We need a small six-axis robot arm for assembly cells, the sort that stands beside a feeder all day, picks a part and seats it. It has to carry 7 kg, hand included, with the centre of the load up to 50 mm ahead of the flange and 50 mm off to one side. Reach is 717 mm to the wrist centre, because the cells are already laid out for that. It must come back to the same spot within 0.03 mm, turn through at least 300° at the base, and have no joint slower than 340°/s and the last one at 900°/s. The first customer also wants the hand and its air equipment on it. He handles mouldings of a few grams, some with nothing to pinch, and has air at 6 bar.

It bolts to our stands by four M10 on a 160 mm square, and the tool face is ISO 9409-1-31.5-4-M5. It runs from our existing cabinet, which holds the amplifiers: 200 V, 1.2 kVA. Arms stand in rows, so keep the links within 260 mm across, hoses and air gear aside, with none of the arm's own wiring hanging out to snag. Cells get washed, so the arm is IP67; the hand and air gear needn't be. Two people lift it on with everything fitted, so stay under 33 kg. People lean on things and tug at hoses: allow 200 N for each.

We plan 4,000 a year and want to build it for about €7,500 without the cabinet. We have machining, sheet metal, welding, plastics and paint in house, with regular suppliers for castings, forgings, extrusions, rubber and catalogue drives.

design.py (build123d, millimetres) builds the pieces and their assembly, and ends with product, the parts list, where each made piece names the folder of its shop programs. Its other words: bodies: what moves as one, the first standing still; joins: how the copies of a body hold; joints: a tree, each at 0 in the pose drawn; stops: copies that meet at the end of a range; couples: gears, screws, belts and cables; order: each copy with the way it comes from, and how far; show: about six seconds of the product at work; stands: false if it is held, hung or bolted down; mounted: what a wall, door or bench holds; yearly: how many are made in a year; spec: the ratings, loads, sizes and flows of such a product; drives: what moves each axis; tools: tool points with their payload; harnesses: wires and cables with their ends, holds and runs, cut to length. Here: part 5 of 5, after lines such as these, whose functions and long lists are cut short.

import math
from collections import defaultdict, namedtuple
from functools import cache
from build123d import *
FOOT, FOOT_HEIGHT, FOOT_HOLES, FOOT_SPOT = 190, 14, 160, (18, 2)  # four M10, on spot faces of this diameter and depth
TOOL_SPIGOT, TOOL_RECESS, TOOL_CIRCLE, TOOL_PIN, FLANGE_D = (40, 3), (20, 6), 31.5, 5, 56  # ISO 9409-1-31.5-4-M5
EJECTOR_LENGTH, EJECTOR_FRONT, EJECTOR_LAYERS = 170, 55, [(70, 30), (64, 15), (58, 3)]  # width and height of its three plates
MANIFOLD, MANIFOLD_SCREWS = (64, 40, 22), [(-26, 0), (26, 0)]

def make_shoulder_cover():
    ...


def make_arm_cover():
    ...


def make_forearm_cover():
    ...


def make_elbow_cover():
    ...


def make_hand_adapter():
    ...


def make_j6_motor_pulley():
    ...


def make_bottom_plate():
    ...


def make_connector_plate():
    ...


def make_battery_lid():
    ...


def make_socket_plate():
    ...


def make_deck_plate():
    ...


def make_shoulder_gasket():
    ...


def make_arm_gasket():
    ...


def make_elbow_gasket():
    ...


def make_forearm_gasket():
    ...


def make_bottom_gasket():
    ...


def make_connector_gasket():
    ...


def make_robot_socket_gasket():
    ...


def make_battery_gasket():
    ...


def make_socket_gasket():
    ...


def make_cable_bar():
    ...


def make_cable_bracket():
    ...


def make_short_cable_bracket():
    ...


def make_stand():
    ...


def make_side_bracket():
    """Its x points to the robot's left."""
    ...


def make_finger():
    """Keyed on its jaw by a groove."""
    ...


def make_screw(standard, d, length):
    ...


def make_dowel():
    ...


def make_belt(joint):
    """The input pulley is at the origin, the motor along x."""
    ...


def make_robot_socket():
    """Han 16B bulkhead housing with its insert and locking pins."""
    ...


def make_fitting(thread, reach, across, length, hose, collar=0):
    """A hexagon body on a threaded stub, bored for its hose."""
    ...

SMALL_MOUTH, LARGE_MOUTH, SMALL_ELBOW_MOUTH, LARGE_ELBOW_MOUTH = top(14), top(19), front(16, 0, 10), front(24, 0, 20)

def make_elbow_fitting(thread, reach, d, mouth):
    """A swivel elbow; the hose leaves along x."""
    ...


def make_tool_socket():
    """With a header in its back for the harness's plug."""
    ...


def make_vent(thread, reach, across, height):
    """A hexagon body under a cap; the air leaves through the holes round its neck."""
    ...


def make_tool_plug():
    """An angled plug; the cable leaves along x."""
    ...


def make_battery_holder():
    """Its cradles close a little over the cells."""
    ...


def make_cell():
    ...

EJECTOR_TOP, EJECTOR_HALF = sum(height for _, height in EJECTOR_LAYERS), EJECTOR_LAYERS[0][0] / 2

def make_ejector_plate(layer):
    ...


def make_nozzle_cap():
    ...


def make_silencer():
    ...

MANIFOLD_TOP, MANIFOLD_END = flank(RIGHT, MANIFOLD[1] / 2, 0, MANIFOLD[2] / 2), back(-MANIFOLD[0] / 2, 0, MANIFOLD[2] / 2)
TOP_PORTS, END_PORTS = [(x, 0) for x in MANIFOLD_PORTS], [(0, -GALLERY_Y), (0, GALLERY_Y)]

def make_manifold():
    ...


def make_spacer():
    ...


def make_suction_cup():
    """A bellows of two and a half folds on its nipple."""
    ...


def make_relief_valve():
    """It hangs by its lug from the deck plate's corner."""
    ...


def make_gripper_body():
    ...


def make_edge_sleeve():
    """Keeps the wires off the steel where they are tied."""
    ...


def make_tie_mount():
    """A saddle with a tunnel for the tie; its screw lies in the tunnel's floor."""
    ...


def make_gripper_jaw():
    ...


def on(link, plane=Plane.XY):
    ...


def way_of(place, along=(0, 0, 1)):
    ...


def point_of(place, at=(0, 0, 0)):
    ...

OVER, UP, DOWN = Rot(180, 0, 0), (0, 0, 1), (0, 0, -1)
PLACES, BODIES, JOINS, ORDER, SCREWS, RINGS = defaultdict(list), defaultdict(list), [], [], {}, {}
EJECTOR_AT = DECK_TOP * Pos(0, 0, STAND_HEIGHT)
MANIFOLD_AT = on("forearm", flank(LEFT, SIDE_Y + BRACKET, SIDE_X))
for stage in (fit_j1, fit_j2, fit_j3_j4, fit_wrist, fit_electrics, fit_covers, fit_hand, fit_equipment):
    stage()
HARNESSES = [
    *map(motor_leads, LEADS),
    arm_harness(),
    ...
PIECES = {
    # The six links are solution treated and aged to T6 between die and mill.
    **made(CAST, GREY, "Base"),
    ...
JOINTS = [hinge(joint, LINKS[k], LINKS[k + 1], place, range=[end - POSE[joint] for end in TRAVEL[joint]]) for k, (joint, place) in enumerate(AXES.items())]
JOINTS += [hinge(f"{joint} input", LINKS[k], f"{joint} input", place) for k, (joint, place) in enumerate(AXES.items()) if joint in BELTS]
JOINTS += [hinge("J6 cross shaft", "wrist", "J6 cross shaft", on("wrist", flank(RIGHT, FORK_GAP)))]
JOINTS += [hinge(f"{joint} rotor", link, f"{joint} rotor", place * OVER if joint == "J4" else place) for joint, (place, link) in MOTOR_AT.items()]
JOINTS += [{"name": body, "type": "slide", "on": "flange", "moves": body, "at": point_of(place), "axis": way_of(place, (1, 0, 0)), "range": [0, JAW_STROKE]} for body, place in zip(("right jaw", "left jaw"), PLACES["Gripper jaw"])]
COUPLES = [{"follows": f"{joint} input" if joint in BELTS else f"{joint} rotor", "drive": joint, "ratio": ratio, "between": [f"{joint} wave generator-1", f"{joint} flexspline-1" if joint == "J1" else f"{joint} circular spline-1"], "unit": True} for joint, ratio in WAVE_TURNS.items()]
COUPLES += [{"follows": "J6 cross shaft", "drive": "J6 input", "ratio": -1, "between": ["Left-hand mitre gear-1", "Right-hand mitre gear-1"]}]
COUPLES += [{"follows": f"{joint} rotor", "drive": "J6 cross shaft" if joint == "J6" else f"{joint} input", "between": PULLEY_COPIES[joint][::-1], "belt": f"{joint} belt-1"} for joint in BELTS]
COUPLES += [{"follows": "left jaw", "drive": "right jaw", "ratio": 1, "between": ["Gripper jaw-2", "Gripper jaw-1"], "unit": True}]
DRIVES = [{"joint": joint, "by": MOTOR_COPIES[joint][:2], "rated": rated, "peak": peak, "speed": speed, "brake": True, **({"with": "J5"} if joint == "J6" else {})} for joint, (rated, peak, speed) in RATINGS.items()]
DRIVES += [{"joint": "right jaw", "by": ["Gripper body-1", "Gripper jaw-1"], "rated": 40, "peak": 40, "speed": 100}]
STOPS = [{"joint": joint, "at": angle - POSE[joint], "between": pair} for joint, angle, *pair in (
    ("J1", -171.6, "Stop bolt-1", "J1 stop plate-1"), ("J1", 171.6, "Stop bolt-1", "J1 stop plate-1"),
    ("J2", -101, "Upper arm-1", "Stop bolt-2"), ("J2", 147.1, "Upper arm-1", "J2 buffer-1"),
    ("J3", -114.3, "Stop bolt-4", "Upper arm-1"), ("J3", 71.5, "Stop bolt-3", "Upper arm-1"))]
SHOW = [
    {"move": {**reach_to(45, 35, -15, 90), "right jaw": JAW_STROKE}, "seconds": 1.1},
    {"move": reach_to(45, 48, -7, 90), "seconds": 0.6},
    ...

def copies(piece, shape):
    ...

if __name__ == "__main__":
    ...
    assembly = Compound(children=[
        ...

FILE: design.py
        *copies("Button screw M3x10", make_screw("ISO7380", 3, 10)),  # Button screw M3x10
        *copies("J5 belt", make_belt("J5")),  # J5 belt
        *copies("J6 motor pulley", make_j6_motor_pulley()),  # J6 motor pulley
        *copies("J6 belt", make_belt("J6")),  # J6 belt
        *copies("Cable bracket", make_cable_bracket()),  # Cable bracket
        *copies("Edge sleeve", make_edge_sleeve()),  # Edge sleeve
        *copies("Button screw M4x8", make_screw("ISO7380", 4, 8)),  # Button screw M4x8
        *copies("Short cable bracket", make_short_cable_bracket()),  # Short cable bracket
        *copies("Earth screw M4x6", make_screw("ISO7380", 4, 6)),  # Earth screw M4x6
        *copies("Cable bar", make_cable_bar()),  # Cable bar
        *copies("Connector gasket", make_connector_gasket()),  # Connector gasket
        *copies("Connector plate", make_connector_plate()),  # Connector plate
        *copies("Robot socket gasket", make_robot_socket_gasket()),  # Robot socket gasket
        *copies("Robot socket", make_robot_socket()),  # Robot socket
        *copies("Cap screw M4x8", make_screw("ISO4762", 4, 8)),  # Cap screw M4x8
        *copies("Air inlet", make_fitting(12, 9, 17, 16, 11.5)),  # Air inlet
        *copies("Relief vent", make_vent(12, 6, 17, 13)),  # Relief vent
        *copies("Battery gasket", make_battery_gasket()),  # Battery gasket
        *copies("Battery lid", make_battery_lid()),  # Battery lid
        *copies("Battery holder", make_battery_holder()),  # Battery holder
        *copies("Cell", make_cell()),  # Cell
        *copies("Socket gasket", make_socket_gasket()),  # Socket gasket
        *copies("Socket plate", make_socket_plate()),  # Socket plate
        *copies("Button screw M3x8", make_screw("ISO7380", 3, 8)),  # Button screw M3x8
        *copies("Tool socket", make_tool_socket()),  # Tool socket
        *copies("Bottom gasket", make_bottom_gasket()),  # Bottom gasket
        *copies("Bottom plate", make_bottom_plate()),  # Bottom plate
        *copies("Shoulder gasket", make_shoulder_gasket()),  # Shoulder gasket
        *copies("Shoulder cover", make_shoulder_cover()),  # Shoulder cover
        *copies("Cap screw M4x14", make_screw("ISO4762", 4, 14)),  # Cap screw M4x14
        *copies("Arm gasket", make_arm_gasket()),  # Arm gasket
        *copies("Arm cover", make_arm_cover()),  # Arm cover
        *copies("Forearm gasket", make_forearm_gasket()),  # Forearm gasket
        *copies("Forearm cover", make_forearm_cover()),  # Forearm cover
        *copies("Elbow gasket", make_elbow_gasket()),  # Elbow gasket
        *copies("Elbow cover", make_elbow_cover()),  # Elbow cover
        *copies("Hand adapter", make_hand_adapter()),  # Hand adapter
        *copies("Dowel", make_dowel()),  # Dowel
        *copies("Tie mount", make_tie_mount()),  # Tie mount
        *copies("Gripper body", make_gripper_body()),  # Gripper body
        *copies("Gripper jaw", make_gripper_jaw()),  # Gripper jaw
        *copies("Finger", make_finger()),  # Finger
        *copies("Small fitting", make_fitting(5, 4, 8, 14, 4.2, 2)),  # Small fitting
        *copies("Suction cup", make_suction_cup()),  # Suction cup
        *copies("Deck plate", make_deck_plate()),  # Deck plate
        *copies("Stand", make_stand()),  # Stand
        *copies("Spacer", make_spacer()),  # Spacer
        *copies("Button screw M4x10", make_screw("ISO7380", 4, 10)),  # Button screw M4x10
        *copies("Ejector base", make_ejector_plate(0)),  # Ejector base
        *copies("Ejector chambers", make_ejector_plate(1)),  # Ejector chambers
        *copies("Ejector lid", make_ejector_plate(2)),  # Ejector lid
        *copies("Nozzle cap", make_nozzle_cap()),  # Nozzle cap
        *copies("Silencer", make_silencer()),  # Silencer
        *copies("Large fitting", make_fitting(10, 7, 14, 19, 8.2, 3)),  # Large fitting
        *copies("Large elbow", make_elbow_fitting(10, 7, 14, LARGE_ELBOW_MOUTH)),  # Large elbow
        *copies("Relief valve", make_relief_valve()),  # Relief valve
        *copies("Button screw M3x6", make_screw("ISO7380", 3, 6)),  # Button screw M3x6
        *copies("Small elbow", make_elbow_fitting(5, 4, 8, SMALL_ELBOW_MOUTH)),  # Small elbow
        *copies("Tool plug", make_tool_plug()),  # Tool plug
        *copies("Side bracket", make_side_bracket()),  # Side bracket
        *copies("Manifold", make_manifold()),  # Manifold
        *copies("Cap screw M3x25", make_screw("ISO4762", 3, 25)),  # Cap screw M3x25
    ])

product = {
    "name": "Six-axis assembly robot arm",
    "yearly": 4000,
    "pieces": PIECES,
    "bodies": BODIES,
    "joins": JOINS,
    "joints": JOINTS,
    "stops": STOPS,
    "couples": COUPLES,
    "drives": DRIVES,
    "tools": [{"on": "Tool flange-1", "at": point_of(on("flange")), "payload_kg": 7}],
    "harnesses": HARNESSES,
    "order": ORDER,
    "show": SHOW,
    "stands": False,
    "mounted": ["Base-1"],
    "spec": {
        "grams": 27700,  # 25 kg for the arm, and an estimated 2.7 kg for the hand and the cell's equipment
        "volts": 200,
        "watts": 1200,
        "ip": 67,  # the arm with its plugs on; the cell's equipment isn't sealed
        "mates": [["Tool flange-1", f"PCD {TOOL_CIRCLE}"], ["Base-1", f"holes {FOOT_HOLES}"]],
        "loads": [
            {"on": "Tool flange-1", "newtons": 140, "way": DOWN, "at": point_of(on("flange"))},  # the payload at 2 g
            {"on": "Ejector lid-1", "newtons": 200, "way": DOWN, "at": point_of(EJECTOR_AT, (EJECTOR_FRONT - EJECTOR_LENGTH, 0, EJECTOR_TOP))},  # a hand leaning on it
            {"on": "Manifold-1", "newtons": 200, "way": way_of(MANIFOLD_AT), "at": point_of(MANIFOLD_AT, (0, 0, MANIFOLD[2]))},  # a pull on the hoses
        ],
        "flows": [{"of": "air", "bar": 6, "in": point_of(MANIFOLD_AT * MANIFOLD_TOP.location, (*TOP_PORTS[2], -7)), "out": point_of(MANIFOLD_AT * MANIFOLD_END.location, (*END_PORTS[1], -9)), "bore": 2.5}],
    },
}
